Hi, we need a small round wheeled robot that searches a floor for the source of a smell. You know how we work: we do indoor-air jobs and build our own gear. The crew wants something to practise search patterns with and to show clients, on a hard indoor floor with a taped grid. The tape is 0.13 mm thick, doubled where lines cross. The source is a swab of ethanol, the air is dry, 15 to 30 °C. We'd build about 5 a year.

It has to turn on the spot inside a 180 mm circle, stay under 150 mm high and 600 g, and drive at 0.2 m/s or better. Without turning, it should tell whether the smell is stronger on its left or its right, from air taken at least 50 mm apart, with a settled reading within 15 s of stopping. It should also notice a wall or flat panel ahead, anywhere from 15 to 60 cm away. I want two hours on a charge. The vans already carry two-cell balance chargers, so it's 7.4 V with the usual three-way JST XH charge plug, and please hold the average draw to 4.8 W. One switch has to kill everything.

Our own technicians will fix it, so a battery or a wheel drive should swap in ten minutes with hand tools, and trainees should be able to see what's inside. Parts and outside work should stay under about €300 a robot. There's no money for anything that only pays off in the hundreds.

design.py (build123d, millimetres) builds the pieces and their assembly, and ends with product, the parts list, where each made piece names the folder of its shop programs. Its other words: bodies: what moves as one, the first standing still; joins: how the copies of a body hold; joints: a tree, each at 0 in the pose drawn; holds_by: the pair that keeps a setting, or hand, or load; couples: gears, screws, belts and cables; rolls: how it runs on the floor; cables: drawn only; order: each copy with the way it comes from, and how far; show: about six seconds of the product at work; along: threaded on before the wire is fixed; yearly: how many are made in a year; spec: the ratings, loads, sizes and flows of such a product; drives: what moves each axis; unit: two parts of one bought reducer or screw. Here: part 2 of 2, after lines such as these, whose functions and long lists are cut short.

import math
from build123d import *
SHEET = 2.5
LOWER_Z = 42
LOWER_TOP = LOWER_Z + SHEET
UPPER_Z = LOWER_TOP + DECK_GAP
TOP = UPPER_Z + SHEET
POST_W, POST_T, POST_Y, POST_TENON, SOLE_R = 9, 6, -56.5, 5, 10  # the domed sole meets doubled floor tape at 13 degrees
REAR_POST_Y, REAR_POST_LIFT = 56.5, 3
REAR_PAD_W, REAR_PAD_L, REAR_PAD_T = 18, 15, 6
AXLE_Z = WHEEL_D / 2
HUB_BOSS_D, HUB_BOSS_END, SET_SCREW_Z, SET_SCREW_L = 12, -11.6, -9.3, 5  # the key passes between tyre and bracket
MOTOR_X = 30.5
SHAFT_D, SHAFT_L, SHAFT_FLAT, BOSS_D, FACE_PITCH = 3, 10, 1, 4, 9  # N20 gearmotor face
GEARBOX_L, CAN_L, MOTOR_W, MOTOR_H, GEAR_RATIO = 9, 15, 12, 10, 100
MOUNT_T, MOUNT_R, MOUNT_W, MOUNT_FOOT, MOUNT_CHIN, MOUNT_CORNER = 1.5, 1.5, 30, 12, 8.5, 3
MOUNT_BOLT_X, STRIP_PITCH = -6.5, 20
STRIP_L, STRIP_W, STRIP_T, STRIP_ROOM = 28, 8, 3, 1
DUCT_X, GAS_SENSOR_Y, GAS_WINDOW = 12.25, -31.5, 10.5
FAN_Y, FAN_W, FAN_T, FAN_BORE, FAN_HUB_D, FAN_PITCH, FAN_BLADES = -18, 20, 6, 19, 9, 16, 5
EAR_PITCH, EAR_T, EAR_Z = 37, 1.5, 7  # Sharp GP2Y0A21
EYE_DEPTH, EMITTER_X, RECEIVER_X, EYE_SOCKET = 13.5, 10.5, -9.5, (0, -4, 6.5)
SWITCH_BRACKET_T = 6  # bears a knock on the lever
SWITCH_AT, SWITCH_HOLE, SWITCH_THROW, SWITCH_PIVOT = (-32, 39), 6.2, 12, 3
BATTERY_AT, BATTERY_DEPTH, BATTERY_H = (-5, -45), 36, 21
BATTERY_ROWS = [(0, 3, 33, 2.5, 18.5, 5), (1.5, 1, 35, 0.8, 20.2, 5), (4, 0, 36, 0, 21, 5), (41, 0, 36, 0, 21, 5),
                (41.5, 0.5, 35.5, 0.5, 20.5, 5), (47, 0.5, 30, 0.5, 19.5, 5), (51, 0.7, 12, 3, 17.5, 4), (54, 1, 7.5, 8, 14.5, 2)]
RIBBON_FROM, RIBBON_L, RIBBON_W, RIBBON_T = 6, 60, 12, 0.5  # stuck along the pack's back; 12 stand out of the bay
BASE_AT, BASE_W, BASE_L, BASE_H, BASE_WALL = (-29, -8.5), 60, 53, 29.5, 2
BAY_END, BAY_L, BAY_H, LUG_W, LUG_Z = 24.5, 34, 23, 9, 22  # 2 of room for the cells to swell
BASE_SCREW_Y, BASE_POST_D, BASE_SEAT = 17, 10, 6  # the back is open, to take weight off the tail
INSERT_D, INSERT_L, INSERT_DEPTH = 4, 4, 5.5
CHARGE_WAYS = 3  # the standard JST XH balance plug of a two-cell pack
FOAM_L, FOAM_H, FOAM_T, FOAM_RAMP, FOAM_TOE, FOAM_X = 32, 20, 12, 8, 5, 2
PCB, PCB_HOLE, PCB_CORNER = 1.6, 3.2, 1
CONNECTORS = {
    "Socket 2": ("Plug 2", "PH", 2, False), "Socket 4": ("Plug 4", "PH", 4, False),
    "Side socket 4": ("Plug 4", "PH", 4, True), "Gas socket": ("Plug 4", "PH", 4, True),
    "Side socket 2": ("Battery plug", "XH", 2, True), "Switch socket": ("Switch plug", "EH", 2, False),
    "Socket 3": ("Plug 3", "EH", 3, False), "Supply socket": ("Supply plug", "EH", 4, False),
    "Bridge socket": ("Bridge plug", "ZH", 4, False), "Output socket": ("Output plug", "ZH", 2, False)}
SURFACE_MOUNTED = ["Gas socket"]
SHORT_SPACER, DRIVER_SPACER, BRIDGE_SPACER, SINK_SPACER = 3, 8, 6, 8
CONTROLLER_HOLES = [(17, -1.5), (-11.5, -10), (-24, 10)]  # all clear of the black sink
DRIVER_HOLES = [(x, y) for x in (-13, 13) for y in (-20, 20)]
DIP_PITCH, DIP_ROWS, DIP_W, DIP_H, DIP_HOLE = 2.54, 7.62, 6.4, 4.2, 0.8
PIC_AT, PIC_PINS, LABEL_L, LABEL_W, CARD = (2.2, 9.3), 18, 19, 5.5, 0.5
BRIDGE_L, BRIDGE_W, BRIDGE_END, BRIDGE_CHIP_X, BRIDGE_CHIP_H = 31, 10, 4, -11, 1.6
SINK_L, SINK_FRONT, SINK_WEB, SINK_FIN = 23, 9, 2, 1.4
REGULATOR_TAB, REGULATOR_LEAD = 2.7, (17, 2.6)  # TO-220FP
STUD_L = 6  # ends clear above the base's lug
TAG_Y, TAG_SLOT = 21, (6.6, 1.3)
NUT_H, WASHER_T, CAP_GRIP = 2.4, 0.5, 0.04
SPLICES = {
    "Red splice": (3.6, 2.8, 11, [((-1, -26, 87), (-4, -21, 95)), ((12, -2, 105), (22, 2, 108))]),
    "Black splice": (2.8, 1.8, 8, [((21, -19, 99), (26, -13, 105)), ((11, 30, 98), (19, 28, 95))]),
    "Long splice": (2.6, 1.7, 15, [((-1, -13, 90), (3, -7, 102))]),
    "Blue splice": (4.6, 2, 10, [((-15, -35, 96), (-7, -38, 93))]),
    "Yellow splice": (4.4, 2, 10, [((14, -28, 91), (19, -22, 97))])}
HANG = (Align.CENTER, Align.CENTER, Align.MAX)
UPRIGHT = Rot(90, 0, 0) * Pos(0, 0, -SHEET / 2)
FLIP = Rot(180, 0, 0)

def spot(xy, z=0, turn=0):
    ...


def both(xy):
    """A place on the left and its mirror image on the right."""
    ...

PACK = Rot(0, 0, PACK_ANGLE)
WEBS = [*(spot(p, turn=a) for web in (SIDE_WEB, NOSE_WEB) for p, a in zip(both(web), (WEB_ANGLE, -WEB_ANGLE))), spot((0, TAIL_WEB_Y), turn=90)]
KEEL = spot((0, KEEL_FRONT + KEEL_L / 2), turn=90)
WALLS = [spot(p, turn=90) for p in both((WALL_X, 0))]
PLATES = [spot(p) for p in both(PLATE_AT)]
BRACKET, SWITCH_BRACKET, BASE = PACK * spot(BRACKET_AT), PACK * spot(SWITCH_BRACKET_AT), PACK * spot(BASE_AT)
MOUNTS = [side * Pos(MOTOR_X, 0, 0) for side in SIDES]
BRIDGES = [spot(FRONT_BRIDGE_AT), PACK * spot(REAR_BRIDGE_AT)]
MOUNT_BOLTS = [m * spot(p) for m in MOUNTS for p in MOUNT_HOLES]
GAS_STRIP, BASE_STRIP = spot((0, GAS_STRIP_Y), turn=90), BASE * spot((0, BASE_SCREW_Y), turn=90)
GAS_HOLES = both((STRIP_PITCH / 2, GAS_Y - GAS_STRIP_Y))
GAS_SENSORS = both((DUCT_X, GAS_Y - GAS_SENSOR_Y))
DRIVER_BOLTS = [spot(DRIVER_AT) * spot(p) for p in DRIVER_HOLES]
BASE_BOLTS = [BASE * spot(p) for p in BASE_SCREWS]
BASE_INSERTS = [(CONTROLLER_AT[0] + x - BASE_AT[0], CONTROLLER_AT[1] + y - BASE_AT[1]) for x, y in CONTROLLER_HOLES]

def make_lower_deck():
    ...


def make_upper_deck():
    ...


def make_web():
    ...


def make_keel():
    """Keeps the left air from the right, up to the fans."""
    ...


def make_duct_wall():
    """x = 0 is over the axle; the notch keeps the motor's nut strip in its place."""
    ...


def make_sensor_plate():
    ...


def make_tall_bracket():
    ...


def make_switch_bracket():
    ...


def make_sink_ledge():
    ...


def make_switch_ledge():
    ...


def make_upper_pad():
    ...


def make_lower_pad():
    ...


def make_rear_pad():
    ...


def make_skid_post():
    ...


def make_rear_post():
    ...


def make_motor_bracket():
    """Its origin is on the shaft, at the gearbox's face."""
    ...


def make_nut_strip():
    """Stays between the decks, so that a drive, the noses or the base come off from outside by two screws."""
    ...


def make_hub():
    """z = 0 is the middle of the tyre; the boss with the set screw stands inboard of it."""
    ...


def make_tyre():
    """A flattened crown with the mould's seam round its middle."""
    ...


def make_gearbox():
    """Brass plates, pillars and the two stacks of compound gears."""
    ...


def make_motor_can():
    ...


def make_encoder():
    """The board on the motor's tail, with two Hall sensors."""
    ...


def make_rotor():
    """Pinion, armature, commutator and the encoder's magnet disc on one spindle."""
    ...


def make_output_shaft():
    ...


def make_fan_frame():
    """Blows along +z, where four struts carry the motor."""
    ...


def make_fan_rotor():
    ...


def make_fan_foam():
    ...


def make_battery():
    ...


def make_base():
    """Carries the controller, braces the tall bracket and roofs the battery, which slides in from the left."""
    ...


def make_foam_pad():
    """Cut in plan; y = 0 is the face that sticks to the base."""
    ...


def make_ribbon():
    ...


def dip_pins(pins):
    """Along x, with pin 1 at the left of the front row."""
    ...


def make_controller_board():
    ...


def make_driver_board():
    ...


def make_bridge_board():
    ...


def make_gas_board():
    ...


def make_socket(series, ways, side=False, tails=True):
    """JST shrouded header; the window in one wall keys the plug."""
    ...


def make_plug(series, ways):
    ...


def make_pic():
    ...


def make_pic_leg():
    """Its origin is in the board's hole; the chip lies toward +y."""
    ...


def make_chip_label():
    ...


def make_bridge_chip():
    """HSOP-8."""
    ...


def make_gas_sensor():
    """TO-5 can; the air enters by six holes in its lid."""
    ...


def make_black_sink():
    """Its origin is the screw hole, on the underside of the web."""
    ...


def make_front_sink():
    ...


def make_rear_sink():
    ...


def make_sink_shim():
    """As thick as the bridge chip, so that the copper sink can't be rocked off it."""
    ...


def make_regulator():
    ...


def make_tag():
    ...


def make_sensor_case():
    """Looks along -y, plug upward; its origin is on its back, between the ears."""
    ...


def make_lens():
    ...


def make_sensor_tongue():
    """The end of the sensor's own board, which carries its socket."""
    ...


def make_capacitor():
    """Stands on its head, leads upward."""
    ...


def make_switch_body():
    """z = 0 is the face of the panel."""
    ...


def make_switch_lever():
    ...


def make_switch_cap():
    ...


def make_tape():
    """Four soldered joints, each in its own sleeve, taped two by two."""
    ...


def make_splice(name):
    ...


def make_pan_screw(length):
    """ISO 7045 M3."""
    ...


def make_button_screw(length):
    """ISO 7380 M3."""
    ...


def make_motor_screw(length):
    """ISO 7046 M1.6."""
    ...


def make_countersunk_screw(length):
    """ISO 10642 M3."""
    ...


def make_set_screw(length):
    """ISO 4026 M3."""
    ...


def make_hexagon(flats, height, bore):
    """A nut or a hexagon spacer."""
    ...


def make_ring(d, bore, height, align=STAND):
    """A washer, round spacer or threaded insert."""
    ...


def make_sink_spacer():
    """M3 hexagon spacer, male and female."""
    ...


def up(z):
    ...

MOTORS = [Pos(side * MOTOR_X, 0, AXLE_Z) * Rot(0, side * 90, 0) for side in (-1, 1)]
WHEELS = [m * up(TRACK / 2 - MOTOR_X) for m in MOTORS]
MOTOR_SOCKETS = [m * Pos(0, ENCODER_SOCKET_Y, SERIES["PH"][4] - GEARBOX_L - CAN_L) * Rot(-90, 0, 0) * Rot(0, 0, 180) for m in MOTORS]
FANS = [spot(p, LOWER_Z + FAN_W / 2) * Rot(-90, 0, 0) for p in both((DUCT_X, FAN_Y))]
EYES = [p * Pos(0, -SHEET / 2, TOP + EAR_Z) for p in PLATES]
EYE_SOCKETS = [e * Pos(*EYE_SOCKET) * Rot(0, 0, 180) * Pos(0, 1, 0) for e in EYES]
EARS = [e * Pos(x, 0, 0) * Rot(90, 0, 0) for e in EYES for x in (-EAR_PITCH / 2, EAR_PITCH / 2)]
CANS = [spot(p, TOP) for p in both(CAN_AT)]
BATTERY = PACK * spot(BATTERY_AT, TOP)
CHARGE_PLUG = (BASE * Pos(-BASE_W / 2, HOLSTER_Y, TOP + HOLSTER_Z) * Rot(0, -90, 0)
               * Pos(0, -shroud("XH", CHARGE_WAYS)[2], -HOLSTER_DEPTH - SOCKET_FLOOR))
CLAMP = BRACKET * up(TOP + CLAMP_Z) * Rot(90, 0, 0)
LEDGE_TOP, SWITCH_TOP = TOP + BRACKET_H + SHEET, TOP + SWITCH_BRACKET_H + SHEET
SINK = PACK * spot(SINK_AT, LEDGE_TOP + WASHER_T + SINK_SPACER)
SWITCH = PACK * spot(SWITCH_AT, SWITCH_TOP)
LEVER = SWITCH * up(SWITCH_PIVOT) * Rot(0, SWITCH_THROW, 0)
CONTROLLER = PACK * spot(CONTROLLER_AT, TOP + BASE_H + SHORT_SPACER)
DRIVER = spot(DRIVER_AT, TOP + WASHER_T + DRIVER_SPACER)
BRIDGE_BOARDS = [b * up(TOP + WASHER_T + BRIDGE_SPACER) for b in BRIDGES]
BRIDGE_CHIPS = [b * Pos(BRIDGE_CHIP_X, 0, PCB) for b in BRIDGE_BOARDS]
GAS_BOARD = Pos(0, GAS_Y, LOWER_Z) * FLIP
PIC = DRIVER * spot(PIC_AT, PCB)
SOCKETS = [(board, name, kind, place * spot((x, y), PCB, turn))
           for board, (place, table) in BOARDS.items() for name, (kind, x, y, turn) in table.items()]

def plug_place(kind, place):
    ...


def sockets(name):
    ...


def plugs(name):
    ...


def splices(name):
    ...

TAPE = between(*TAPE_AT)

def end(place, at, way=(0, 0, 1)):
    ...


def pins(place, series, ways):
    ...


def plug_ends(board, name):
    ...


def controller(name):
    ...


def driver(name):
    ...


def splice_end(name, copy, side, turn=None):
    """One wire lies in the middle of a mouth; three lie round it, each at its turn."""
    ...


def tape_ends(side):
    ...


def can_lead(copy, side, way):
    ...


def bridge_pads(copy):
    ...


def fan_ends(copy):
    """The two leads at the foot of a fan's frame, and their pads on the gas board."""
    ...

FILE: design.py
def loom(d, colours, starts, way, ends):
    """Wires that run side by side from one row of ends to another, along a smooth curve through the points of the way."""
    first, last = (sum((p for p, _ in row), Vector()) / len(row) for row in (starts, ends))
    path = Edge.make_spline([first, *map(Vector, way), last], [starts[0][1], -ends[0][1]], scale=False)
    steps = max(round(path.length / 3), 2)
    frames = [Plane(first, z_dir=path % 0)]
    for k in range(1, steps + 1):
        ahead, across = path % (k / steps), frames[-1].x_dir
        frames.append(Plane(path @ (k / steps), across - ahead * across.dot(ahead), ahead))
    offsets = [(frames[0].to_local_coords(a), frames[-1].to_local_coords(b)) for (a, _), (b, _) in zip(starts, ends)]
    twist = math.degrees(math.atan2(sum(a.X * b.Y - a.Y * b.X for a, b in offsets), sum(a.X * b.X + a.Y * b.Y for a, b in offsets)))
    wires = []
    for colour, (a, b) in zip(colours.split(), offsets):
        b, points = b.rotate(Axis.Z, -twist), []
        for k, frame in enumerate(frames):
            share = (1 - math.cos(math.pi * k / steps)) / 2
            points.append(frame.from_local_coords((a + (b - a) * share).rotate(Axis.Z, twist * share)))
        ways = [starts[0][1], *((q - p).normalized() for p, q in zip(points, points[2:])), -ends[0][1]]
        wires.append({"d": d, "finish": f"{COLOURS[colour]} plastic",
                      "through": [["frame", [round(v, 2) for v in p], [round(v, 3) for v in w]] for p, w in zip(points, ways)]})
    return wires


COLOURS = {"white": "#f2ece2", "red": "#d02830", "black": "#1a1a1a", "yellow": "#eeb030", "purple": "#5a3a8c"}
BATTERY_ENDS = [end(BATTERY, (-BATTERY_ROWS[-1][0], y, 11.5), way) for y, way in ((3, (-1, 0, 1.5)), (5.2, (-0.9, 0.4, 1.5)))]
CHARGE_ENDS = [end(BATTERY, (-49, 21, z), (-1, 0.25, 0)) for z in (11.9, 10.7, 9.5)]
LUGS = [end(SWITCH, (x, 0, -SHEET - 14), (0, -1, -0.3)) for x in (0, -4.7)]
REGULATOR_ENDS = [end(SINK * up(SINK_WEB), (k * DIP_PITCH, *REGULATOR_LEAD), (0, 1, 0)) for k in (-1, 0, 1)]
PAST_TAG = [tuple(lead + way * (TAG_Y + 1 - REGULATOR_LEAD[0])) for lead, way in REGULATOR_ENDS]
LEFT_MOTOR, RIGHT_MOTOR = (pins(s, "PH", 6) for s in MOTOR_SOCKETS)
LEFT_EYE, RIGHT_EYE = (pins(s, "PH", 3)[::-1] for s in EYE_SOCKETS)

# wire diameter (at most 1.9 in XH and EH contacts, 1.5 in PH, 1.1 in ZH), colours, first ends, way, last ends;
HARNESS = [
    # Battery, its charge lead, main switch and regulator
    (1.9, "red", BATTERY_ENDS[:1], [(-74, -7, 82), (-75, -5, 88), (-72, 5, 94), (-70, 8, 99)], controller("battery")[:1]),
    (1.9, "black", BATTERY_ENDS[1:], [(-73, -4, 87), (-73, -6, 95), (-72, 1, 103)], controller("battery")[1:]),
    (1, "black white red", CHARGE_ENDS, [(-65, 11, 73), (-63, 19, 70), (-61, 34, 71), (-64, 41, 76), (-61, 44, 78)], pins(CHARGE_PLUG, "XH", CHARGE_WAYS)),
    (1.5, "red", controller("switch")[:1],
     [(-27, 15, 116), (-21, 19, 119), (-13, 24, 120), (-3, 28, 115), (4, 31, 105)], splice_end("Black splice", 2, -1)),
    (1.5, "red", splice_end("Black splice", 2, 1), [(22, 28, 90), (20, 25, 85), (6, 36, 73), (-8, 40, 74)], LUGS[:1]),
    (1.4, "black", controller("switch")[1:],
     [(-25, 15, 119), (-20, 20, 121), (-13, 27, 120), (-6, 31, 114), (4, 36, 99), (5, 38, 84), (-5, 35, 73), (-17, 38, 71)], LUGS[1:]),
    (1.1, "white", REGULATOR_ENDS[:1], [PAST_TAG[0], (-33, 10, 120), (-31, 7, 128), (-31, 1, 126), (-35, 4, 117)], controller("regulator")[2:]),
    (1.1, "white", REGULATOR_ENDS[1:2], [PAST_TAG[1], (-32, 8, 116), (-31, 8, 124), (-32, 3, 124), (-37, 3, 118)], controller("regulator")[1:2]),
    (1.1, "white", REGULATOR_ENDS[2:], [PAST_TAG[2], (-29, 8, 117), (-32, 10, 117), (-38, 10, 116), (-41, 9, 114)], controller("regulator")[:1]),
    # Controller to driver
    (1.5, "red white purple black", controller("driver"), [(-9, 16, 115), (-2, 16, 118)], tape_ends(-1)),
    (1.5, "red", tape_ends(1)[:1], [(23, 19, 116), (27, 20, 107), (31, 15, 93)], driver("supply")[:1]),
    (1.5, "white", tape_ends(1)[1:2], [(21, 18, 114), (25, 22, 103), (32, 9, 93)], driver("supply")[1:2]),
    (1.5, "purple", tape_ends(1)[2:3], [(24, 19, 118), (29, 18, 107), (31, 8, 97)], driver("supply")[2:3]),
    (1.5, "black", tape_ends(1)[3:], [(23, 17, 115), (27, 14, 107), (31, 3, 96)], driver("supply")[3:]),
    (1.5, "white white", controller("left command"),
     [(-7, -9, 115), (-3, -9, 118), (7, -5, 117), (15, -5, 104), (11, -4, 97), (7, -12, 94), (16, -19, 92), (27, -20, 95), (38, -27, 96)],
     driver("left command")),
    (1.5, "white", controller("right command")[:1],
     [(-5, -4, 117), (4, -4, 118), (13, 0, 109), (8, 1, 100), (3, -8, 93), (11, -18, 98), (25, -19, 104), (39, -23, 106), (48, -24, 96)],
     driver("right command")[:1]),
    (1.5, "white", controller("right command")[1:],
     [(-3, -4, 114), (4, 2, 113), (12, 4, 105), (7, 2, 94), (4, -10, 88), (9, -19, 96), (24, -24, 105), (39, -25, 105), (49, -26, 98)],
     driver("right command")[1:]),
    # Driver to bridges, bridges to motors
    (1, "white white white white", driver("front bridge"),
     [(30, -18, 86), (25, -20, 85), (22, -26, 77), (22, -33, 71), (28, -36, 69)], bridge_pads(1)),
    (1, "white white white white", driver("rear bridge"),
     [(31, -4, 88), (24, 0, 87), (24, 10, 78), (18, 28, 71), (13, 44, 70), (18, 48, 69)], bridge_pads(2)),
    (1.1, "red black", plug_ends("Bridge board-1", "motor"),
     [(27, -33, 85), (20, -25, 84), (17, -17, 77), (17, -8, 65), (16, 0, 56), (16, 19, 53), (12, 27, 44), (12, 29, 31), (10, 24, 23)], RIGHT_MOTOR[:2]),
    (1.1, "red black", plug_ends("Bridge board-2", "motor"),
     [(17, 47, 85), (12, 40, 82), (6, 31, 72), (4, 26, 61), (-6, 26, 51), (-11, 26, 41), (-10, 23, 32)], LEFT_MOTOR[:2]),
    # Encoders
    (1.5, "white white white white", controller("left encoder"),
     [(1, 11, 115), (13, 7, 121), (21, 7, 116), (28, 5, 105), (26, -1, 94), (17, -8, 78), (11, -7, 66), (5, -1, 57), (-3, 14, 52),
      (-5, 23, 45), (-6, 29, 33), (-8, 23, 25)], LEFT_MOTOR[2:]),
    (1.5, "white white white white", controller("right encoder"),
     [(-1, 2, 112), (12, 4, 113), (15, 10, 96), (13, 4, 83), (13, -1, 66), (10, 7, 57), (6, 17, 53), (5, 24, 45), (6, 24, 36)],
     RIGHT_MOTOR[2:]),
    # Gas sensors and fans
    (1, "black black black black", controller("noses"),
     [(-30, 43, 101), (-24, 41, 94), (-14, 32, 86), (-4, 29, 79), (2, 29, 66), (0, 25, 52), (0, 20, 41), (0, 10, 37.5), (1, -4, 37)],
     plug_ends("Gas board-1", "lead")),
    *((0.6, colour, [lead], [], [pad]) for k in (1, 2) for colour, lead, pad in zip(("red", "black"), *fan_ends(k))),
    # Distance sensors: 5 V runs by both capacitors to a closed-end splice
    (1.5, "white", controller("eyes")[:1],
     [(-3, 2, 113), (5, 9, 112), (9, 6, 97), (7, -8, 82), (3, -25, 77), (1, -35, 86)], can_lead(1, 1, (1, 0.6, 0.1))),
    (1.2, "white", can_lead(1, 1, (1, -0.4, 0.1)), [(3, -42, 92), (11, -42, 93)], can_lead(2, 1, (-0.3, -0.6, 1))),
    (1.2, "white", can_lead(2, 1, (0, 1, 0.2)), [(13, -27, 85), (5, -30, 81)], splice_end("Red splice", 1, -1, 0)),
    (1.2, "red", splice_end("Red splice", 1, -1, 120), [(-1, -31, 80), (-2, -40, 83), (-4, -50, 83), (-8, -58, 87), (-16, -63, 91), (-24, -63, 92)], LEFT_EYE[:1]),
    (1.2, "red", splice_end("Red splice", 1, -1, 240), [(1, -32, 83), (1, -40, 85), (4, -48, 88), (10, -54, 88), (16, -57, 92)], RIGHT_EYE[:1]),
    # Distance sensors: ground
    (1.5, "white", controller("eyes")[3:], [(-5, 4, 118), (5, 0, 119), (9, -2, 111), (6, -3, 106)], splice_end("Long splice", 1, 1)),
    (1.3, "black", splice_end("Long splice", 1, -1), [(-3, -20, 83), (-8, -28, 86)], can_lead(1, -1, (0.6, 1, 0.2))),
    (1, "black", can_lead(1, -1, (0.5, -1, 0.2)), [(-7, -45, 90), (3, -43, 90)], can_lead(2, -1, (-1, -1, 0.2))),
    (1, "black", LEFT_EYE[1:2], [(-24, -57, 91), (-24, -46, 89), (-28, -41, 93), (-25, -35, 97)], splice_end("Blue splice", 1, -1)),
    (1.5, "white", splice_end("Blue splice", 1, 1), [(1, -39, 92)], can_lead(2, -1, (-1, 0, 0.3))),
    (1, "black", RIGHT_EYE[1:2], [(22, -56, 91), (16, -50, 88)], can_lead(2, -1, (0.3, -1, 0.2))),
    # Distance sensors: signals
    (1.1, "yellow", LEFT_EYE[2:],
     [(-19, -57, 91), (-16, -51, 88), (-18, -41, 89), (-16, -32, 93), (-6, -29, 93), (5, -36, 90), (12, -33, 88)],
     splice_end("Yellow splice", 1, -1)),
    (1.5, "black", splice_end("Yellow splice", 1, 1), [], splice_end("Black splice", 1, -1)),
    (1.5, "white", splice_end("Black splice", 1, 1),
     [(34, -7, 104), (39, -5, 96), (35, -9, 91), (27, -13, 97), (14, -9, 106), (5, -6, 113), (-4, -1, 116)], controller("eyes")[1:2]),
    (1.1, "yellow", RIGHT_EYE[2:],
     [(25, -56, 91), (20, -48, 86), (14, -52, 83), (5, -47, 85), (6, -34, 89), (13, -24, 89), (23, -16, 91), (27, -6, 96), (27, 3, 106)],
     splice_end("Red splice", 2, 1)),
    (1.5, "white", splice_end("Red splice", 2, -1), [(6, -5, 108), (1, -1, 116), (-5, 2, 116)], controller("eyes")[2:3]),
]

if __name__ == "__main__":
    web, sensor_plate, motor_bracket, hub, tyre = make_web(), make_sensor_plate(), make_motor_bracket(), make_hub(), make_tyre()
    gearbox, motor_can, encoder, rotor, output_shaft = make_gearbox(), make_motor_can(), make_encoder(), make_rotor(), make_output_shaft()
    bridge_board, bridge_chip, gas_sensor, duct_wall = make_bridge_board(), make_bridge_chip(), make_gas_sensor(), make_duct_wall()
    fan_frame, fan_rotor, fan_foam = make_fan_frame(), make_fan_rotor(), make_fan_foam()
    sensor_case, lens, tongue, capacitor = make_sensor_case(), make_lens(), make_sensor_tongue(), make_capacitor()
    unit_socket = {n: make_socket("PH", n, tails=False) for n in (3, 6)}
    unit_plug = {n: make_plug("PH", n) for n in (3, 6)}
    screw, spacer_screw = make_pan_screw(8), make_button_screw(16)
    face_screw, base_screw, set_screw = make_motor_screw(3), make_countersunk_screw(12), make_set_screw(SET_SCREW_L)
    nut, washer, insert = make_hexagon(5.5, NUT_H, 3), make_ring(7, 3.2, WASHER_T), make_ring(INSERT_D, 3, INSERT_L, HANG)
    short_spacer, nut_strip, sink_shim = make_ring(6, 3.2, SHORT_SPACER), make_nut_strip(), make_sink_shim()
    driver_spacer, bridge_spacer = make_hexagon(5, DRIVER_SPACER, 3), make_hexagon(5, BRIDGE_SPACER, 3)
    leg, red_splice, black_splice = make_pic_leg(), make_splice("Red splice"), make_splice("Black splice")
    on_end = Rot(90, 0, 0) * up(-POST_T / 2)
    assembly = Compound(children=[
        up(LOWER_Z) * make_lower_deck(),  # Lower deck-1
        up(UPPER_Z) * make_upper_deck(),  # Upper deck-1
        *[w * up(LOWER_TOP) * UPRIGHT * web for w in WEBS],  # Web
        KEEL * up(LOWER_TOP) * UPRIGHT * make_keel(),  # Keel-1
        *[w * up(LOWER_TOP) * UPRIGHT * duct_wall for w in WALLS],  # Duct wall
        Pos(0, POST_Y, LOWER_Z - SHEET) * make_upper_pad(),  # Upper pad-1
        Pos(0, POST_Y, LOWER_Z - 2 * SHEET) * make_lower_pad(),  # Lower pad-1
        Pos(0, POST_Y, 0) * on_end * make_skid_post(),  # Skid post-1
        Pos(0, REAR_POST_Y, LOWER_Z - REAR_PAD_T) * make_rear_pad(),  # Rear pad-1
        Pos(0, REAR_POST_Y, REAR_POST_LIFT) * on_end * make_rear_post(),  # Rear post-1
        *[p * up(TOP) * UPRIGHT * sensor_plate for p in PLATES],  # Sensor plate
        BRACKET * up(TOP) * UPRIGHT * make_tall_bracket(),  # Tall bracket-1
        BRACKET * up(LEDGE_TOP - SHEET) * make_sink_ledge(),  # Sink ledge-1
        SWITCH_BRACKET * up(TOP) * Rot(90, 0, 0) * up(-SWITCH_BRACKET_T / 2) * make_switch_bracket(),  # Switch bracket-1
        SWITCH_BRACKET * up(SWITCH_TOP - SHEET) * Rot(0, 0, 180) * make_switch_ledge(),  # Switch ledge-1
        *[m * up(AXLE_Z) * motor_bracket for m in MOUNTS],  # Motor bracket
        *[b * up(LOWER_Z - MOUNT_T) * FLIP * washer for b in MOUNT_BOLTS],  # Spring washer
        *[b * up(LOWER_Z - MOUNT_T - WASHER_T) * FLIP * screw for b in MOUNT_BOLTS],  # Bracket screw
        *[m * Pos(MOUNT_BOLT_X, 0, LOWER_TOP) * nut_strip for m in MOUNTS],  # Nut strip
        GAS_STRIP * up(LOWER_TOP) * nut_strip,  # Nut strip-3
        BASE_STRIP * up(UPPER_Z - STRIP_T) * nut_strip,  # Nut strip-4
        *[m * gearbox for m in MOTORS],  # Gearbox
        *[m * motor_can for m in MOTORS],  # Motor can
        *[m * encoder for m in MOTORS],  # Encoder
        *[s * unit_socket[6] for s in MOTOR_SOCKETS],  # Motor socket
        *[s * unit_plug[6] for s in MOTOR_SOCKETS],  # Motor plug
        *[m * rotor for m in MOTORS],  # Rotor
        *[m * output_shaft for m in MOTORS],  # Output shaft
        *[m * spot(p, MOUNT_T) * face_screw for m in MOTORS for p in both((FACE_PITCH / 2, 0))],  # Motor screw
        *[w * hub for w in WHEELS],  # Hub
        *[w * Pos(0, SHAFT_FLAT + SET_SCREW_L, SET_SCREW_Z) * Rot(-90, 0, 0) * set_screw for w in WHEELS],  # Set screw
        *[w * tyre for w in WHEELS],  # Tyre
        *[e * sensor_case for e in EYES],  # Distance sensor
        *[e * Pos(x, 3 - EYE_DEPTH, 0) * Rot(90, 0, 0) * lens for e in EYES for x in (EMITTER_X, RECEIVER_X)],  # Lens
        *[e * Pos(0, EYE_SOCKET[1] + 1.8, EYE_SOCKET[2]) * tongue for e in EYES],  # Sensor tongue
        *[s * unit_socket[3] for s in EYE_SOCKETS],  # Sensor socket
        *[s * unit_plug[3] for s in EYE_SOCKETS],  # Sensor plug
        *[e * up(EAR_T) * washer for e in EARS],  # Sensor washer
        *[e * up(EAR_T + WASHER_T) * screw for e in EARS],  # Sensor screw
        *[e * up(-SHEET) * FLIP * washer for e in EARS],  # Plate washer
        *[e * up(-SHEET - WASHER_T) * FLIP * nut for e in EARS],  # Sensor nut
        *[c * capacitor for c in CANS],  # Capacitor
        BATTERY * make_battery(),  # Battery-1
        BATTERY * Pos(-RIBBON_FROM - RIBBON_L / 2, BATTERY_DEPTH, BATTERY_H / 2) * Rot(-90, 0, 0) * make_ribbon(),  # Ribbon-1
        CHARGE_PLUG * make_plug("XH", CHARGE_WAYS),  # Charge plug-1
        BASE * up(TOP) * make_base(),  # Base-1
        BASE * Pos(FOAM_X, BAY_L - BASE_L / 2, TOP + (BATTERY_H - FOAM_H) / 2) * make_foam_pad(),  # Foam pad-1
        *[BASE * spot(p, TOP + BASE_H) * insert for p in BASE_INSERTS],  # Insert
        CLAMP * up(-SHEET / 2) * insert,  # Insert-4
        CLAMP * up(SHEET / 2) * washer,  # Clamp washer-1
        CLAMP * up(SHEET / 2 + WASHER_T) * screw,  # Clamp screw-1
        *[b * up(TOP + BASE_SEAT) * base_screw for b in BASE_BOLTS],  # Base screw
        CONTROLLER * make_controller_board(),  # Controller board-1
        *[CONTROLLER * spot(p, -SHORT_SPACER) * short_spacer for p in CONTROLLER_HOLES],  # Controller spacer
        *[CONTROLLER * spot(p, PCB) * screw for p in CONTROLLER_HOLES],  # Controller screw
        SINK * up(-SINK_SPACER) * make_sink_spacer(),  # Sink spacer-1
        SINK * up(-SINK_SPACER) * FLIP * washer,  # Ledge washer-1
        SINK * up(-SINK_SPACER - WASHER_T - SHEET) * FLIP * washer,  # Sink washer-1
        SINK * up(-SINK_SPACER - 2 * WASHER_T - SHEET) * FLIP * nut,  # Sink nut-1
        SINK * make_black_sink(),  # Black sink-1
        SINK * up(SINK_WEB) * make_regulator(),  # Regulator-1
        SINK * up(SINK_WEB + REGULATOR_TAB) * screw,  # Regulator screw-1
        SINK * Pos(0, TAG_Y, SINK_WEB + REGULATOR_LEAD[1]) * Rot(90, 0, 0) * make_tag(),  # Tag-1
        SWITCH * make_switch_body(),  # Switch body-1
        SWITCH * make_hexagon(8, 2, 6),  # Switch nut-1
        LEVER * make_switch_lever(),  # Switch lever-1
        LEVER * up(5) * make_switch_cap(),  # Switch cap-1
        DRIVER * make_driver_board(),  # Driver board-1
        *[b * up(z) * washer for z in (UPPER_Z - WASHER_T, TOP) for b in DRIVER_BOLTS + BRIDGES],  # Deck washer
        *[b * up(TOP + WASHER_T) * driver_spacer for b in DRIVER_BOLTS],  # Driver spacer
        *[b * up(UPPER_Z - WASHER_T) * FLIP * spacer_screw for b in DRIVER_BOLTS],  # Driver screw
        *[DRIVER * spot(p, PCB) * nut for p in DRIVER_HOLES],  # Driver nut
        PIC * make_pic(),  # Speed chip-1
        *[PIC * spot((x, y), turn=180 * (y > 0)) * leg for x, y in dip_pins(PIC_PINS)],  # Speed chip leg
        PIC * up(DIP_H) * make_chip_label(),  # Chip label-1
        *[b * bridge_board for b in BRIDGE_BOARDS],  # Bridge board
        *[c * bridge_chip for c in BRIDGE_CHIPS],  # Bridge chip
        *[c * sink_shim for c in BRIDGE_CHIPS],  # Sink shim
        BRIDGE_CHIPS[0] * up(BRIDGE_CHIP_H) * make_front_sink(),  # Front sink-1
        BRIDGE_CHIPS[1] * up(BRIDGE_CHIP_H) * Rot(0, 0, 90) * make_rear_sink(),  # Rear sink-1
        *[b * up(TOP + WASHER_T) * bridge_spacer for b in BRIDGES],  # Bridge spacer
        *[b * up(UPPER_Z - WASHER_T) * FLIP * spacer_screw for b in BRIDGES],  # Bridge screw
        *[b * up(PCB) * washer for b in BRIDGE_BOARDS],  # Bridge washer
        *[b * up(PCB + WASHER_T) * nut for b in BRIDGE_BOARDS],  # Bridge nut
        GAS_BOARD * make_gas_board(),  # Gas board-1
        *[GAS_BOARD * spot(p) * FLIP * gas_sensor for p in GAS_SENSORS],  # Gas sensor
        *[GAS_BOARD * spot(p, PCB) * washer for p in GAS_HOLES],  # Gas washer
        *[GAS_BOARD * spot(p, PCB + WASHER_T) * screw for p in GAS_HOLES],  # Gas screw
        *[f * fan_frame for f in FANS],  # Fan frame
        *[f * fan_rotor for f in FANS],  # Fan rotor
        *[spot(p, LOWER_Z + FAN_W) * fan_foam for p in both((DUCT_X, FAN_Y))],  # Fan foam
        *sockets("Socket 2"),  # Socket 2
        *sockets("Socket 3"),  # Socket 3
        *sockets("Socket 4"),  # Socket 4
        *sockets("Side socket 2"),  # Side socket 2
        *sockets("Side socket 4"),  # Side socket 4
        *sockets("Gas socket"),  # Gas socket
        *sockets("Switch socket"),  # Switch socket
        *sockets("Supply socket"),  # Supply socket
        *sockets("Bridge socket"),  # Bridge socket
        *sockets("Output socket"),  # Output socket
        *plugs("Plug 2"),  # Plug 2
        *plugs("Plug 3"),  # Plug 3
        *plugs("Plug 4"),  # Plug 4
        *plugs("Battery plug"),  # Battery plug
        *plugs("Switch plug"),  # Switch plug
        *plugs("Supply plug"),  # Supply plug
        *plugs("Bridge plug"),  # Bridge plug
        *plugs("Output plug"),  # Output plug
        *[s * red_splice for s in splices("Red splice")],  # Red splice
        *[s * black_splice for s in splices("Black splice")],  # Black splice
        splices("Long splice")[0] * make_splice("Long splice"),  # Long splice-1
        splices("Blue splice")[0] * make_splice("Blue splice"),  # Blue splice-1
        splices("Yellow splice")[0] * make_splice("Yellow splice"),  # Yellow splice-1
        TAPE * make_tape(),  # Taped splice-1
    ])


# ---------------------------------------------------------------- the product
def copies(name, count):
    return [f"{name}-{k + 1}" for k in range(count)]


def made(name, material, finish):
    return {name: {"folder": name.lower().replace(" ", "_"), "material": material, "finish": finish}}

def bought(name, what, finish=None, grams=None, **more):
    return {name: {"bought": what, **({"finish": finish} if finish else {}), **({"grams": grams} if grams else {}), **more}}


def thread(male, d, pitch, start, end):
    return {"male": male, "d": d, "pitch": pitch, "from": start, "to": end}


def put(what, way=(0, 0, 1), travel=40):
    return {"put": what if isinstance(what, list) else [what], "from": list(way), "travel": travel}


def toward(place, way=(0, 0, 1)):
    return [round(v, 5) for v in (place * Pos(*way)).position - place.position]


def fans(seconds):
    """They draw air in: anticlockwise, seen from the mouths."""
    return {f"{side} fan": -720 * seconds for side in ("left", "right")}


def numbered_sockets():
    """For each board socket: its board, its copy, its plug's copy and the way that the plug pulls out."""
    seen, out = [], []
    for board, _, kind, place in SOCKETS:
        plug = CONNECTORS[kind][0]
        seen += [kind, plug]
        out.append((board, f"{kind}-{seen.count(kind)}", f"{plug}-{seen.count(plug)}", toward(plug_place(kind, place))))
    return out


def soldered(board, way=(0, 0, 1)):
    return [put([s for b, s, _, _ in numbered_sockets() if b == board], way, 12)]


def drive_unit(k):
    """The tyre goes on its hub at the bench, and the finished wheel slides on the shaft; the drive is plugged in once it is under the deck."""
    out, inward, pair = toward(MOTORS[k - 1]), toward(MOTORS[k - 1], (0, 0, -1)), (2 * k - 1, 2 * k)
    return [{"group": f"wheel {k}", "steps": [put(f"Hub-{k}"), put(f"Tyre-{k}", out, 25)]},
            {"group": f"drive {k}", "steps": [
                put(f"Motor bracket-{k}"),
                put([f"{n}-{k}" for n in ("Gearbox", "Motor can", "Encoder", "Motor socket", "Rotor", "Output shaft")], inward),
                put([f"Motor screw-{n}" for n in pair], out, 15), put(f"@wheel {k}", out, 25), put(f"Set screw-{k}", AFT, 30)]},
            put(f"@drive {k}", DOWN, 60), *(put([f"{what}-{n}" for n in pair], DOWN) for what in ("Spring washer", "Bracket screw")),
            put(f"Motor plug-{k}", AFT, 12)]


def nose_unit():
    """Board, sensors and fans rise into the ducts together, and two screws hold them from below."""
    return [{"group": "noses", "steps": [
        put("Gas board-1"), *soldered("Gas board-1", DOWN), put(copies("Gas sensor", 2), travel=12),
        *(put([f"Fan frame-{k}", f"Fan rotor-{k}"]) for k in (1, 2)), put(copies("Fan foam", 2))]},
        put("@noses", DOWN, 60), put(copies("Gas washer", 2), DOWN), put(copies("Gas screw", 2), DOWN),
        {"put": [p for board, _, p, _ in numbered_sockets() if board == "Gas board-1"], "path": [[0, 6, 0], [0, 0, -45]]}]


def bridge_unit(k, sink):
    return [{"group": f"bridge {k}", "steps": [put(f"Bridge board-{k}"), put(f"Bridge chip-{k}"), put(f"Sink shim-{k}"), *soldered(f"Bridge board-{k}")]},
            put(f"@bridge {k}"), put(f"Bridge washer-{k}"), put(f"Bridge nut-{k}"), put(sink)]


def eye_unit(k):
    ahead, behind, pair = toward(EYES[k - 1], (0, -1, 0)), toward(EYES[k - 1], (0, 1, 0)), (2 * k - 1, 2 * k)
    return [put([f"Distance sensor-{k}", *(f"Lens-{n}" for n in pair), f"Sensor tongue-{k}", f"Sensor socket-{k}"], ahead, 20),
            *(put([f"Sensor {what}-{n}" for n in pair], ahead, 20) for what in ("washer", "screw")),
            *(put([f"{what}-{n}" for n in pair], behind, 6) for what in ("Plate washer", "Sensor nut"))]


DOWN, AFT = (0, 0, -1), (0, 1, 0)
PACK_FRONT, PACK_REAR, PACK_LEFT = toward(PACK, (0, -1, 0)), toward(PACK, (0, 1, 0)), toward(PACK, (-1, 0, 0))
GEARMOTOR = "N20 DC motor 6 V 0.17 A (0.06 A free, 0.67 A stalled) with spur gearbox 100:1 and Hall encoder"
FAN = "axial fan 20 x 20 x 6, 5 V 0.25 W"
EYE = "Sharp GP2Y0A21 infrared distance sensor 5 V 30 mA"
TOGGLE = "miniature toggle switch 3 A, bush M6x0.75"
SPEED_CHIP = "PIC16F1827-I/P, DIP-18"
AMPS = {"PH": 2, "EH": 3, "XH": 3, "ZH": 1}
CLEAR = ["Lower deck", "Upper deck", "Web", "Keel", "Duct wall", "Upper pad", "Lower pad", "Rear pad", "Skid post", "Rear post", "Sensor plate",
         "Tall bracket", "Sink ledge", "Switch bracket", "Switch ledge", "Sink shim"]
PIECES = [
    *(made(name, "acrylic", "clear") for name in CLEAR),
    made("Motor bracket", "aluminium 5052-H32", "aluminium"),
    made("Nut strip", "brass C360", "brass"),
    made("Hub", "aluminium 6061-T6", "black anodised"),
    made("Base", "PETG", "black plastic"),
    made("Foam pad", "foam", "black foam"),
    made("Fan foam", "foam", "black foam"),
    made("Ribbon", "fabric", "black fabric"),
    made("Black sink", "aluminium 6063-T6", "black anodised"),
    made("Front sink", "copper", "copper"),
    made("Rear sink", "copper", "copper"),
    made("Tag", "card", "white card"),
    made("Chip label", "card", "#e6d8b8 card"),
    made("Controller board", "FR4", "#2c6a42 plastic"),
    made("Driver board", "FR4", "#2c6a42 plastic"),
    made("Gas board", "FR4", "black plastic"),
    made("Bridge board", "FR4", "black plastic"),
    bought("Gearbox", GEARMOTOR, "brass", 4.5, threads=[thread(False, 1.6, 0.35, [x, 0, 0], [x, 0, -1.5]) for x, _ in both((FACE_PITCH / 2, 0))]),
    bought("Motor can", GEARMOTOR, "zinc steel", 6),
    bought("Encoder", GEARMOTOR, "#2c6a42 plastic", 1.5),
    bought("Motor socket", GEARMOTOR, "white plastic", 0.5),
    bought("Rotor", GEARMOTOR, "blackened steel", 4.5),
    bought("Output shaft", GEARMOTOR, "steel", 1),
    bought("Motor plug", "JST PH plug, 6 ways", "white plastic", 0.4),
    bought("Tyre", "solid rubber tyre 52 x 16.5 for a 22 rim", "black rubber", 26, material="rubber NR"),
    bought("Distance sensor", EYE, "black plastic", 2.6),
    bought("Lens", EYE, "#0c0a14 plastic", 0.1),
    bought("Sensor tongue", EYE, "#c89a40 plastic", 0.5),
    bought("Sensor socket", EYE, "white plastic", 0.3),
    bought("Sensor plug", "JST PH plug, 3 ways", "white plastic", 0.2),
    bought("Capacitor", "electrolytic capacitor 2200 uF 16 V, 16 x 20", "black plastic", 6),
    bought("Battery", "lithium polymer battery pack 7.4 V 1300 mAh, two 103440 cells, with protection, thermistor and balance tap", "white plastic", 62),
    bought("Charge plug", f"JST XH plug, {CHARGE_WAYS} ways", "white plastic", CHARGE_WAYS / 10),
    bought("Fan frame", FAN, "black plastic", 2.5),
    bought("Fan rotor", FAN, "black plastic", 1),
    bought("Regulator", "LF50 regulator 5 V 0.5 A, TO-220FP", "#262626 plastic", 2),
    bought("Switch body", TOGGLE, "steel", 3.5, threads=[thread(True, 6, 0.75, [0, 0, 5.5], [0, 0, -SHEET])]),
    bought("Switch lever", TOGGLE, "chrome", 0.7),
    bought("Switch nut", "panel nut M6x0.75, 8 across flats", "steel", 0.5, threads=[thread(False, 6, 0.75, [0, 0, 0], [0, 0, 2])]),
    bought("Switch cap", "toggle cap for a 2.5 lever", "#d0202a plastic", 0.2),
    bought("Speed chip", SPEED_CHIP, "black plastic", 1),
    bought("Speed chip leg", SPEED_CHIP, "steel", 0.02),
    bought("Bridge chip", "DRV8231ADDA full bridge 3.7 A, HSOP-8", "black plastic", 0.1),
    bought("Gas sensor", "Figaro TGS2600 gas sensor 5 V 42 mA, TO-5", "steel", 1.2),
    *(bought(name, f"JST {series} {'side-entry ' * side}{'surface-mount ' * (name in SURFACE_MOUNTED)}header, {ways} ways, {AMPS[series]} A",
             "black plastic", ways / 10) for name, (_, series, ways, side) in CONNECTORS.items()),
    *(bought(name, f"JST {series} plug, {ways} ways", "black plastic", ways / 10) for name, series, ways, _ in CONNECTORS.values()),
    bought("Motor screw", "countersunk screw ISO 7046 M1.6 x 3", "steel", 0.06, threads=[thread(True, 1.6, 0.35, [0, 0, -1], [0, 0, -3])]),
    bought("Bracket screw", "ISO7045 M3x8"), bought("Set screw", f"ISO4026 M3x{SET_SCREW_L}"),
    bought("Sensor screw", "ISO7045 M3x8", "brass"), bought("Clamp screw", "ISO7045 M3x8", "brass"),
    bought("Base screw", "ISO10642 M3x12"), bought("Controller screw", "ISO7045 M3x8", "blackened steel"),
    bought("Regulator screw", "ISO7045 M3x8"), bought("Driver screw", "ISO7380 M3x16"),
    bought("Bridge screw", "ISO7380 M3x16"), bought("Gas screw", "ISO7045 M3x8", "blackened steel"),
    *(bought(f"{n} nut", "ISO4032 M3") for n in ("Sensor", "Sink", "Driver", "Bridge")),
    *(bought(f"{n} washer", "DIN137 M3") for n in ("Spring", "Gas", "Sink")), bought("Sensor washer", "DIN137 M3", "brass"),
    *(bought(f"{n} washer", "ISO7089 M3") for n in ("Deck", "Plate", "Ledge")),
    *(bought(f"{n} washer", "ISO7089 M3", "brass") for n in ("Clamp", "Bridge")), bought("Insert", "INSERT M3x4"),
    bought("Controller spacer", "nylon spacer 3.2 x 6 x 3", "black plastic", 0.1, material="PA6"),
    *(bought(f"{n} spacer", f"brass hexagon spacer M3 x {length}, tapped through", "brass", grams, material="brass C360",
             threads=[thread(False, 3, 0.5, [0, 0, 0], [0, 0, length])])
      for n, length, grams in (("Driver", DRIVER_SPACER, 0.9), ("Bridge", BRIDGE_SPACER, 0.7))),
    bought("Sink spacer", "brass hexagon spacer M3 x 8, male and female", "brass", 1.4, material="brass C360",
           threads=[thread(True, 3, 0.5, [0, 0, 0], [0, 0, -STUD_L]), thread(False, 3, 0.5, [0, 0, SINK_SPACER], [0, 0, SINK_SPACER - 5])]),
    *(bought(f"{name} splice", f"solder splice connector with heat-shrink sleeve, {colour}", f"{finish} plastic", 0.3) for name, colour, finish in (
        ("Red", "red", "#d02830"), ("Black", "black", "#1a1a1a"), ("Long", "black, long", "#2a2a2e"), ("Blue", "blue", "#2c4488"),
        ("Yellow", "yellow", "#dcc020"), ("Taped", "four ways, taped", "#1a1a1a"))),
]

UPRIGHTS = [*copies("Web", len(WEBS)), "Keel-1", *copies("Duct wall", 2)]
SPACER_BOLTS = len(DRIVER_BOLTS + BRIDGES)

product = {
    "name": "Sniffing robot",
    "yearly": 5,
    "pieces": {name: entry for piece in PIECES for name, entry in piece.items()},
    "bodies": {
        "frame": ["Lower deck-1"],
        "left wheel": ["Output shaft-1", "Hub-1", "Set screw-1", "Tyre-1"],
        "right wheel": ["Output shaft-2", "Hub-2", "Set screw-2", "Tyre-2"],
        "left rotor": ["Rotor-1"],
        "right rotor": ["Rotor-2"],
        "left fan": ["Fan rotor-1"],
        "right fan": ["Fan rotor-2"],
        "toggle": ["Switch lever-1", "Switch cap-1"]},
    "joins": [
        *([w, deck, "glue"] for w in UPRIGHTS for deck in ("Lower deck-1", "Upper deck-1")),
        ["Upper pad-1", "Lower deck-1", "glue"], ["Lower pad-1", "Upper pad-1", "glue"],
        ["Rear pad-1", "Lower deck-1", "glue"],
        *([p, "Lower deck-1", "glue"] for p in ("Skid post-1", "Rear post-1")),
        ["Skid post-1", "Upper pad-1", "glue"], ["Skid post-1", "Lower pad-1", "glue"], ["Rear post-1", "Rear pad-1", "glue"],
        *([c, "Upper deck-1", "glue"] for c in [*copies("Sensor plate", 2), "Tall bracket-1", "Switch bracket-1", *copies("Capacitor", 2)]),
        ["Sink ledge-1", "Tall bracket-1", "glue"], ["Switch ledge-1", "Switch bracket-1", "glue"],
        *([n, "Lower deck-1", "glue"] for n in copies("Nut strip", 3)), ["Nut strip-4", "Upper deck-1", "glue"],
        ["Foam pad-1", "Base-1", "glue"], ["Ribbon-1", "Battery-1", "glue"], ["Charge plug-1", "Base-1", "press"],
        ["Battery-1", "Upper deck-1", "rests"],  # and the foam presses it on the tall bracket: 9 to 21 N on the ribbon draw it out
        *([i, "Base-1", "press"] for i in copies("Insert", 4)),  # knurled, and melted into their holes
        *([f"{part}-{k}", "Gas board-1", how] for k in (1, 2) for part, how in (("Gas sensor", "solder"), ("Fan frame", "glue"))),
        # Threadlocker, on the screws that turn or shake and touch no acrylic
        *([f"Set screw-{k}", f"Hub-{k}", "glue"] for k in (1, 2)), *([f"Motor screw-{n + 1}", f"Gearbox-{n // 2 + 1}", "glue"] for n in range(4)),
        ["Switch cap-1", "Switch lever-1", "press"],
        *([leg, "Driver board-1", "solder"] for leg in copies("Speed chip leg", PIC_PINS)),
        ["Chip label-1", "Speed chip-1", "glue"],
        *([sink, f"{under}-{k}", "glue"] for k, sink in ((1, "Front sink-1"), (2, "Rear sink-1")) for under in ("Bridge chip", "Sink shim")),
        *([f"{a}-{k}", f"{b}-{k}", how] for k in (1, 2) for a, b, how in (
            ("Tyre", "Hub", "press"), ("Bridge chip", "Bridge board", "solder"), ("Fan foam", "Fan frame", "glue"),
            ("Sink shim", "Bridge board", "glue"), ("Motor plug", "Motor socket", "press"), ("Sensor plug", "Sensor socket", "press"))),
        *([s, board, "solder"] for board, s, _, _ in numbered_sockets()),
        *([p, s, "press"] for _, s, p, _ in numbered_sockets())],
    "joints": [
        *({"name": f"{side} {what}", "type": "hinge", "on": "frame", "moves": f"{side} {what}", "at": [x, 0, AXLE_Z], "axis": [1, 0, 0]}
          for side, x in (("left", -MOTOR_X), ("right", MOTOR_X)) for what in ("wheel", "rotor")),
        *({"name": f"{side} fan", "type": "hinge", "on": "frame", "moves": f"{side} fan", "at": list(place.position), "axis": list(AFT)}
          for side, place in zip(("left", "right"), FANS)),
        {"name": "main switch", "type": "hinge", "on": "frame", "moves": "toggle", "at": list(LEVER.position), "axis": PACK_REAR,
         "range": [-2 * SWITCH_THROW, 0], "holds_by": ["Switch lever-1", "Switch body-1"]}],
    "couples": [{"follows": f"{side} rotor", "drive": f"{side} wheel", "ratio": GEAR_RATIO, "between": [f"Rotor-{k}", f"Output shaft-{k}"], "unit": True}
                for k, side in ((1, "left"), (2, "right"))],
    # The motor stalls at 0.147 N m, and gives 0.24 N m an ampere above its free 0.06 A: 0.026 N m at its rated 0.17 A, up to 127 rpm,
    # and 0.069 N m, all that the gearbox bears for good, at the bridge's limit of 0.35 A. Driving asks 0.007 N m of each wheel.
    "drives": [{"joint": f"{side} wheel", "by": [f"Motor can-{k}", f"Output shaft-{k}"], "rated": 0.026, "peak": 0.069, "speed": 540, "brake": False}
               for k, side in ((1, "left"), (2, "right"))],
    # At 90 rpm it runs 0.245 m/s. The driver ramps starts, stops and reversals at 0.4 m/s2, half of what lifts the front skid.
    # Against a wall the tyres slip at 0.044 N m; the controller stops a wheel whose encoder stands still for 0.3 s.
    "rolls": {"along": [0, -1, 0], "wheels": [["left wheel", "Tyre-1"], ["right wheel", "Tyre-2"]]},
    # Rails
    #   VBAT 7.4 V (8.4 to 6.4), 1.1 A at most: battery -> controller J1 -> 1.5 A resettable fuse, which a diode trips if the pack is reversed
    #     -> main switch, which is the stop: it cuts drives and logic -> VM.
    #   VM 7.4 V, 0.35 A running, 0.72 A at the bridges' limit: controller J2 -> taped bundle -> driver J1 -> J4, J5 -> both bridges.
    #   +5V, 0.3 A: LF50 on the black sink -> controller, encoders, distance sensors, gas sensors and fans. The driver has its own LP2950.
    # Charging: a 2-cell balance charger takes the charge plug (minus, centre tap, plus), at 0.65 A; J1 stays plugged in.
    #   The pack's own protection board reads its thermistor, and cuts off when the cells are hot.
    # Motors: right from the front bridge, left from the rear bridge (DRV8231A, 0.35 A each), by a red and black pair with a plug at each end.
    #   No brakes: the bridges short them.
    # Commands: controller J3, J4 -> driver J2, J3 by two white pairs; STOP and READY run in the taped bundle.
    # Encoders: controller J5, J6, four white wires each. Distance sensors and their capacitors: J7, through the splices.
    # Gas sensors and fans: controller J8 -> gas board J1, four black wires. The fans run whenever the robot is on.
    # Programs and readings: controller J9 (AVR ISP) and J10 (serial) at its left edge; driver J6 (ICSP) at its rear edge.
    "cables": [wire for run in HARNESS for wire in loom(*run)],
    "order": [
        put("Lower deck-1"), put(["Skid post-1", "Rear post-1"], DOWN), put(["Upper pad-1", "Rear pad-1"], DOWN, 50), put("Lower pad-1", DOWN, 50),
        put(copies("Nut strip", 3)), *(put(c) for c in UPRIGHTS),
        {"group": "top", "steps": [
            put("Upper deck-1"), put([*copies("Sensor plate", 2), "Tall bracket-1"]), put("Sink ledge-1"), *eye_unit(1), *eye_unit(2),
            put("Ledge washer-1"), put("Sink spacer-1"), put("Sink washer-1", DOWN, 10), put("Sink nut-1", DOWN, 10), put("Nut strip-4", DOWN),
            {"group": "base", "steps": [put("Base-1"), put(copies("Insert", 3)), put("Insert-4", PACK_FRONT), put("Foam pad-1", PACK_FRONT)]},
            {"put": ["@base"], "path": [[12 * v for v in PACK_REAR], [0, 0, 50]]},
            put("Clamp washer-1", PACK_FRONT, 15), put("Clamp screw-1", PACK_FRONT, 15),
            put(copies("Base screw", 2)),
            {"group": "switch", "steps": [
                put("Switch bracket-1"), put("Switch ledge-1"),
                {"put": ["Switch body-1", "Switch lever-1"], "path": [[0, 0, -8.5], [-15 * v for v in toward(LEVER)]]},
                {"put": ["Switch nut-1"], "path": [[0, 0, 6], [15 * v for v in toward(LEVER)]]}, put("Switch cap-1", toward(LEVER))]},
            put("@switch"),
            put(copies("Deck washer", SPACER_BOLTS), DOWN), put([*copies("Driver screw", 4), *copies("Bridge screw", 2)], DOWN),
            put(copies("Deck washer", 2 * SPACER_BOLTS)[SPACER_BOLTS:]), put([*copies("Driver spacer", 4), *copies("Bridge spacer", 2)]),
            {"group": "driver", "steps": [put("Driver board-1"), put(["Speed chip-1", *copies("Speed chip leg", PIC_PINS)]),
                                          put("Chip label-1"), *soldered("Driver board-1")]},
            put("@driver"), put(copies("Driver nut", 4)), *bridge_unit(1, "Front sink-1"), *bridge_unit(2, "Rear sink-1")]},
        put("@top", travel=60), put(copies("Capacitor", 2)),
        *nose_unit(), *drive_unit(1), *drive_unit(2),
        put(copies("Controller spacer", 3)),
        {"group": "controller", "steps": [put("Controller board-1"), *soldered("Controller board-1")]},
        put("@controller"), put(copies("Controller screw", 3)),
        put("Black sink-1"), put("Regulator-1"), put("Regulator screw-1"),
        {"group": "pack", "steps": [put("Battery-1"), put("Ribbon-1", PACK_REAR)]}, put("@pack", PACK_LEFT, 60), put("Charge plug-1", PACK_LEFT, 12),
        *(put(p, way, 12) for board, _, p, way in numbered_sockets() if board != "Gas board-1"), put(copies("Sensor plug", 2)),
        # Tag and sleeves are threaded on their wires as the harness is made, and come in with it
        put("Tag-1"), *(put(c) for name, (*_, axes) in SPLICES.items() for c in copies(name, len(axes))), put("Taped splice-1")],
    "show": [
        {"light": True, "seconds": 0.3},
        {"move": fans(1), "seconds": 1, "steady": True},
        {"move": {"roll": 180, **fans(2.5)}, "seconds": 1.5},
        {"move": fans(3.5), "seconds": 1, "steady": True},
        {"move": {"roll": 120, **fans(4.5)}, "seconds": 1},
        {"move": {"roll": 330, **fans(6.5)}, "seconds": 2},
        {"move": {"main switch": -2 * SWITCH_THROW}, "seconds": 0.5}],
    "spec": {"grams": 500, "volts": 7.4, "watts": 4.8, "run_hours": 2},
}
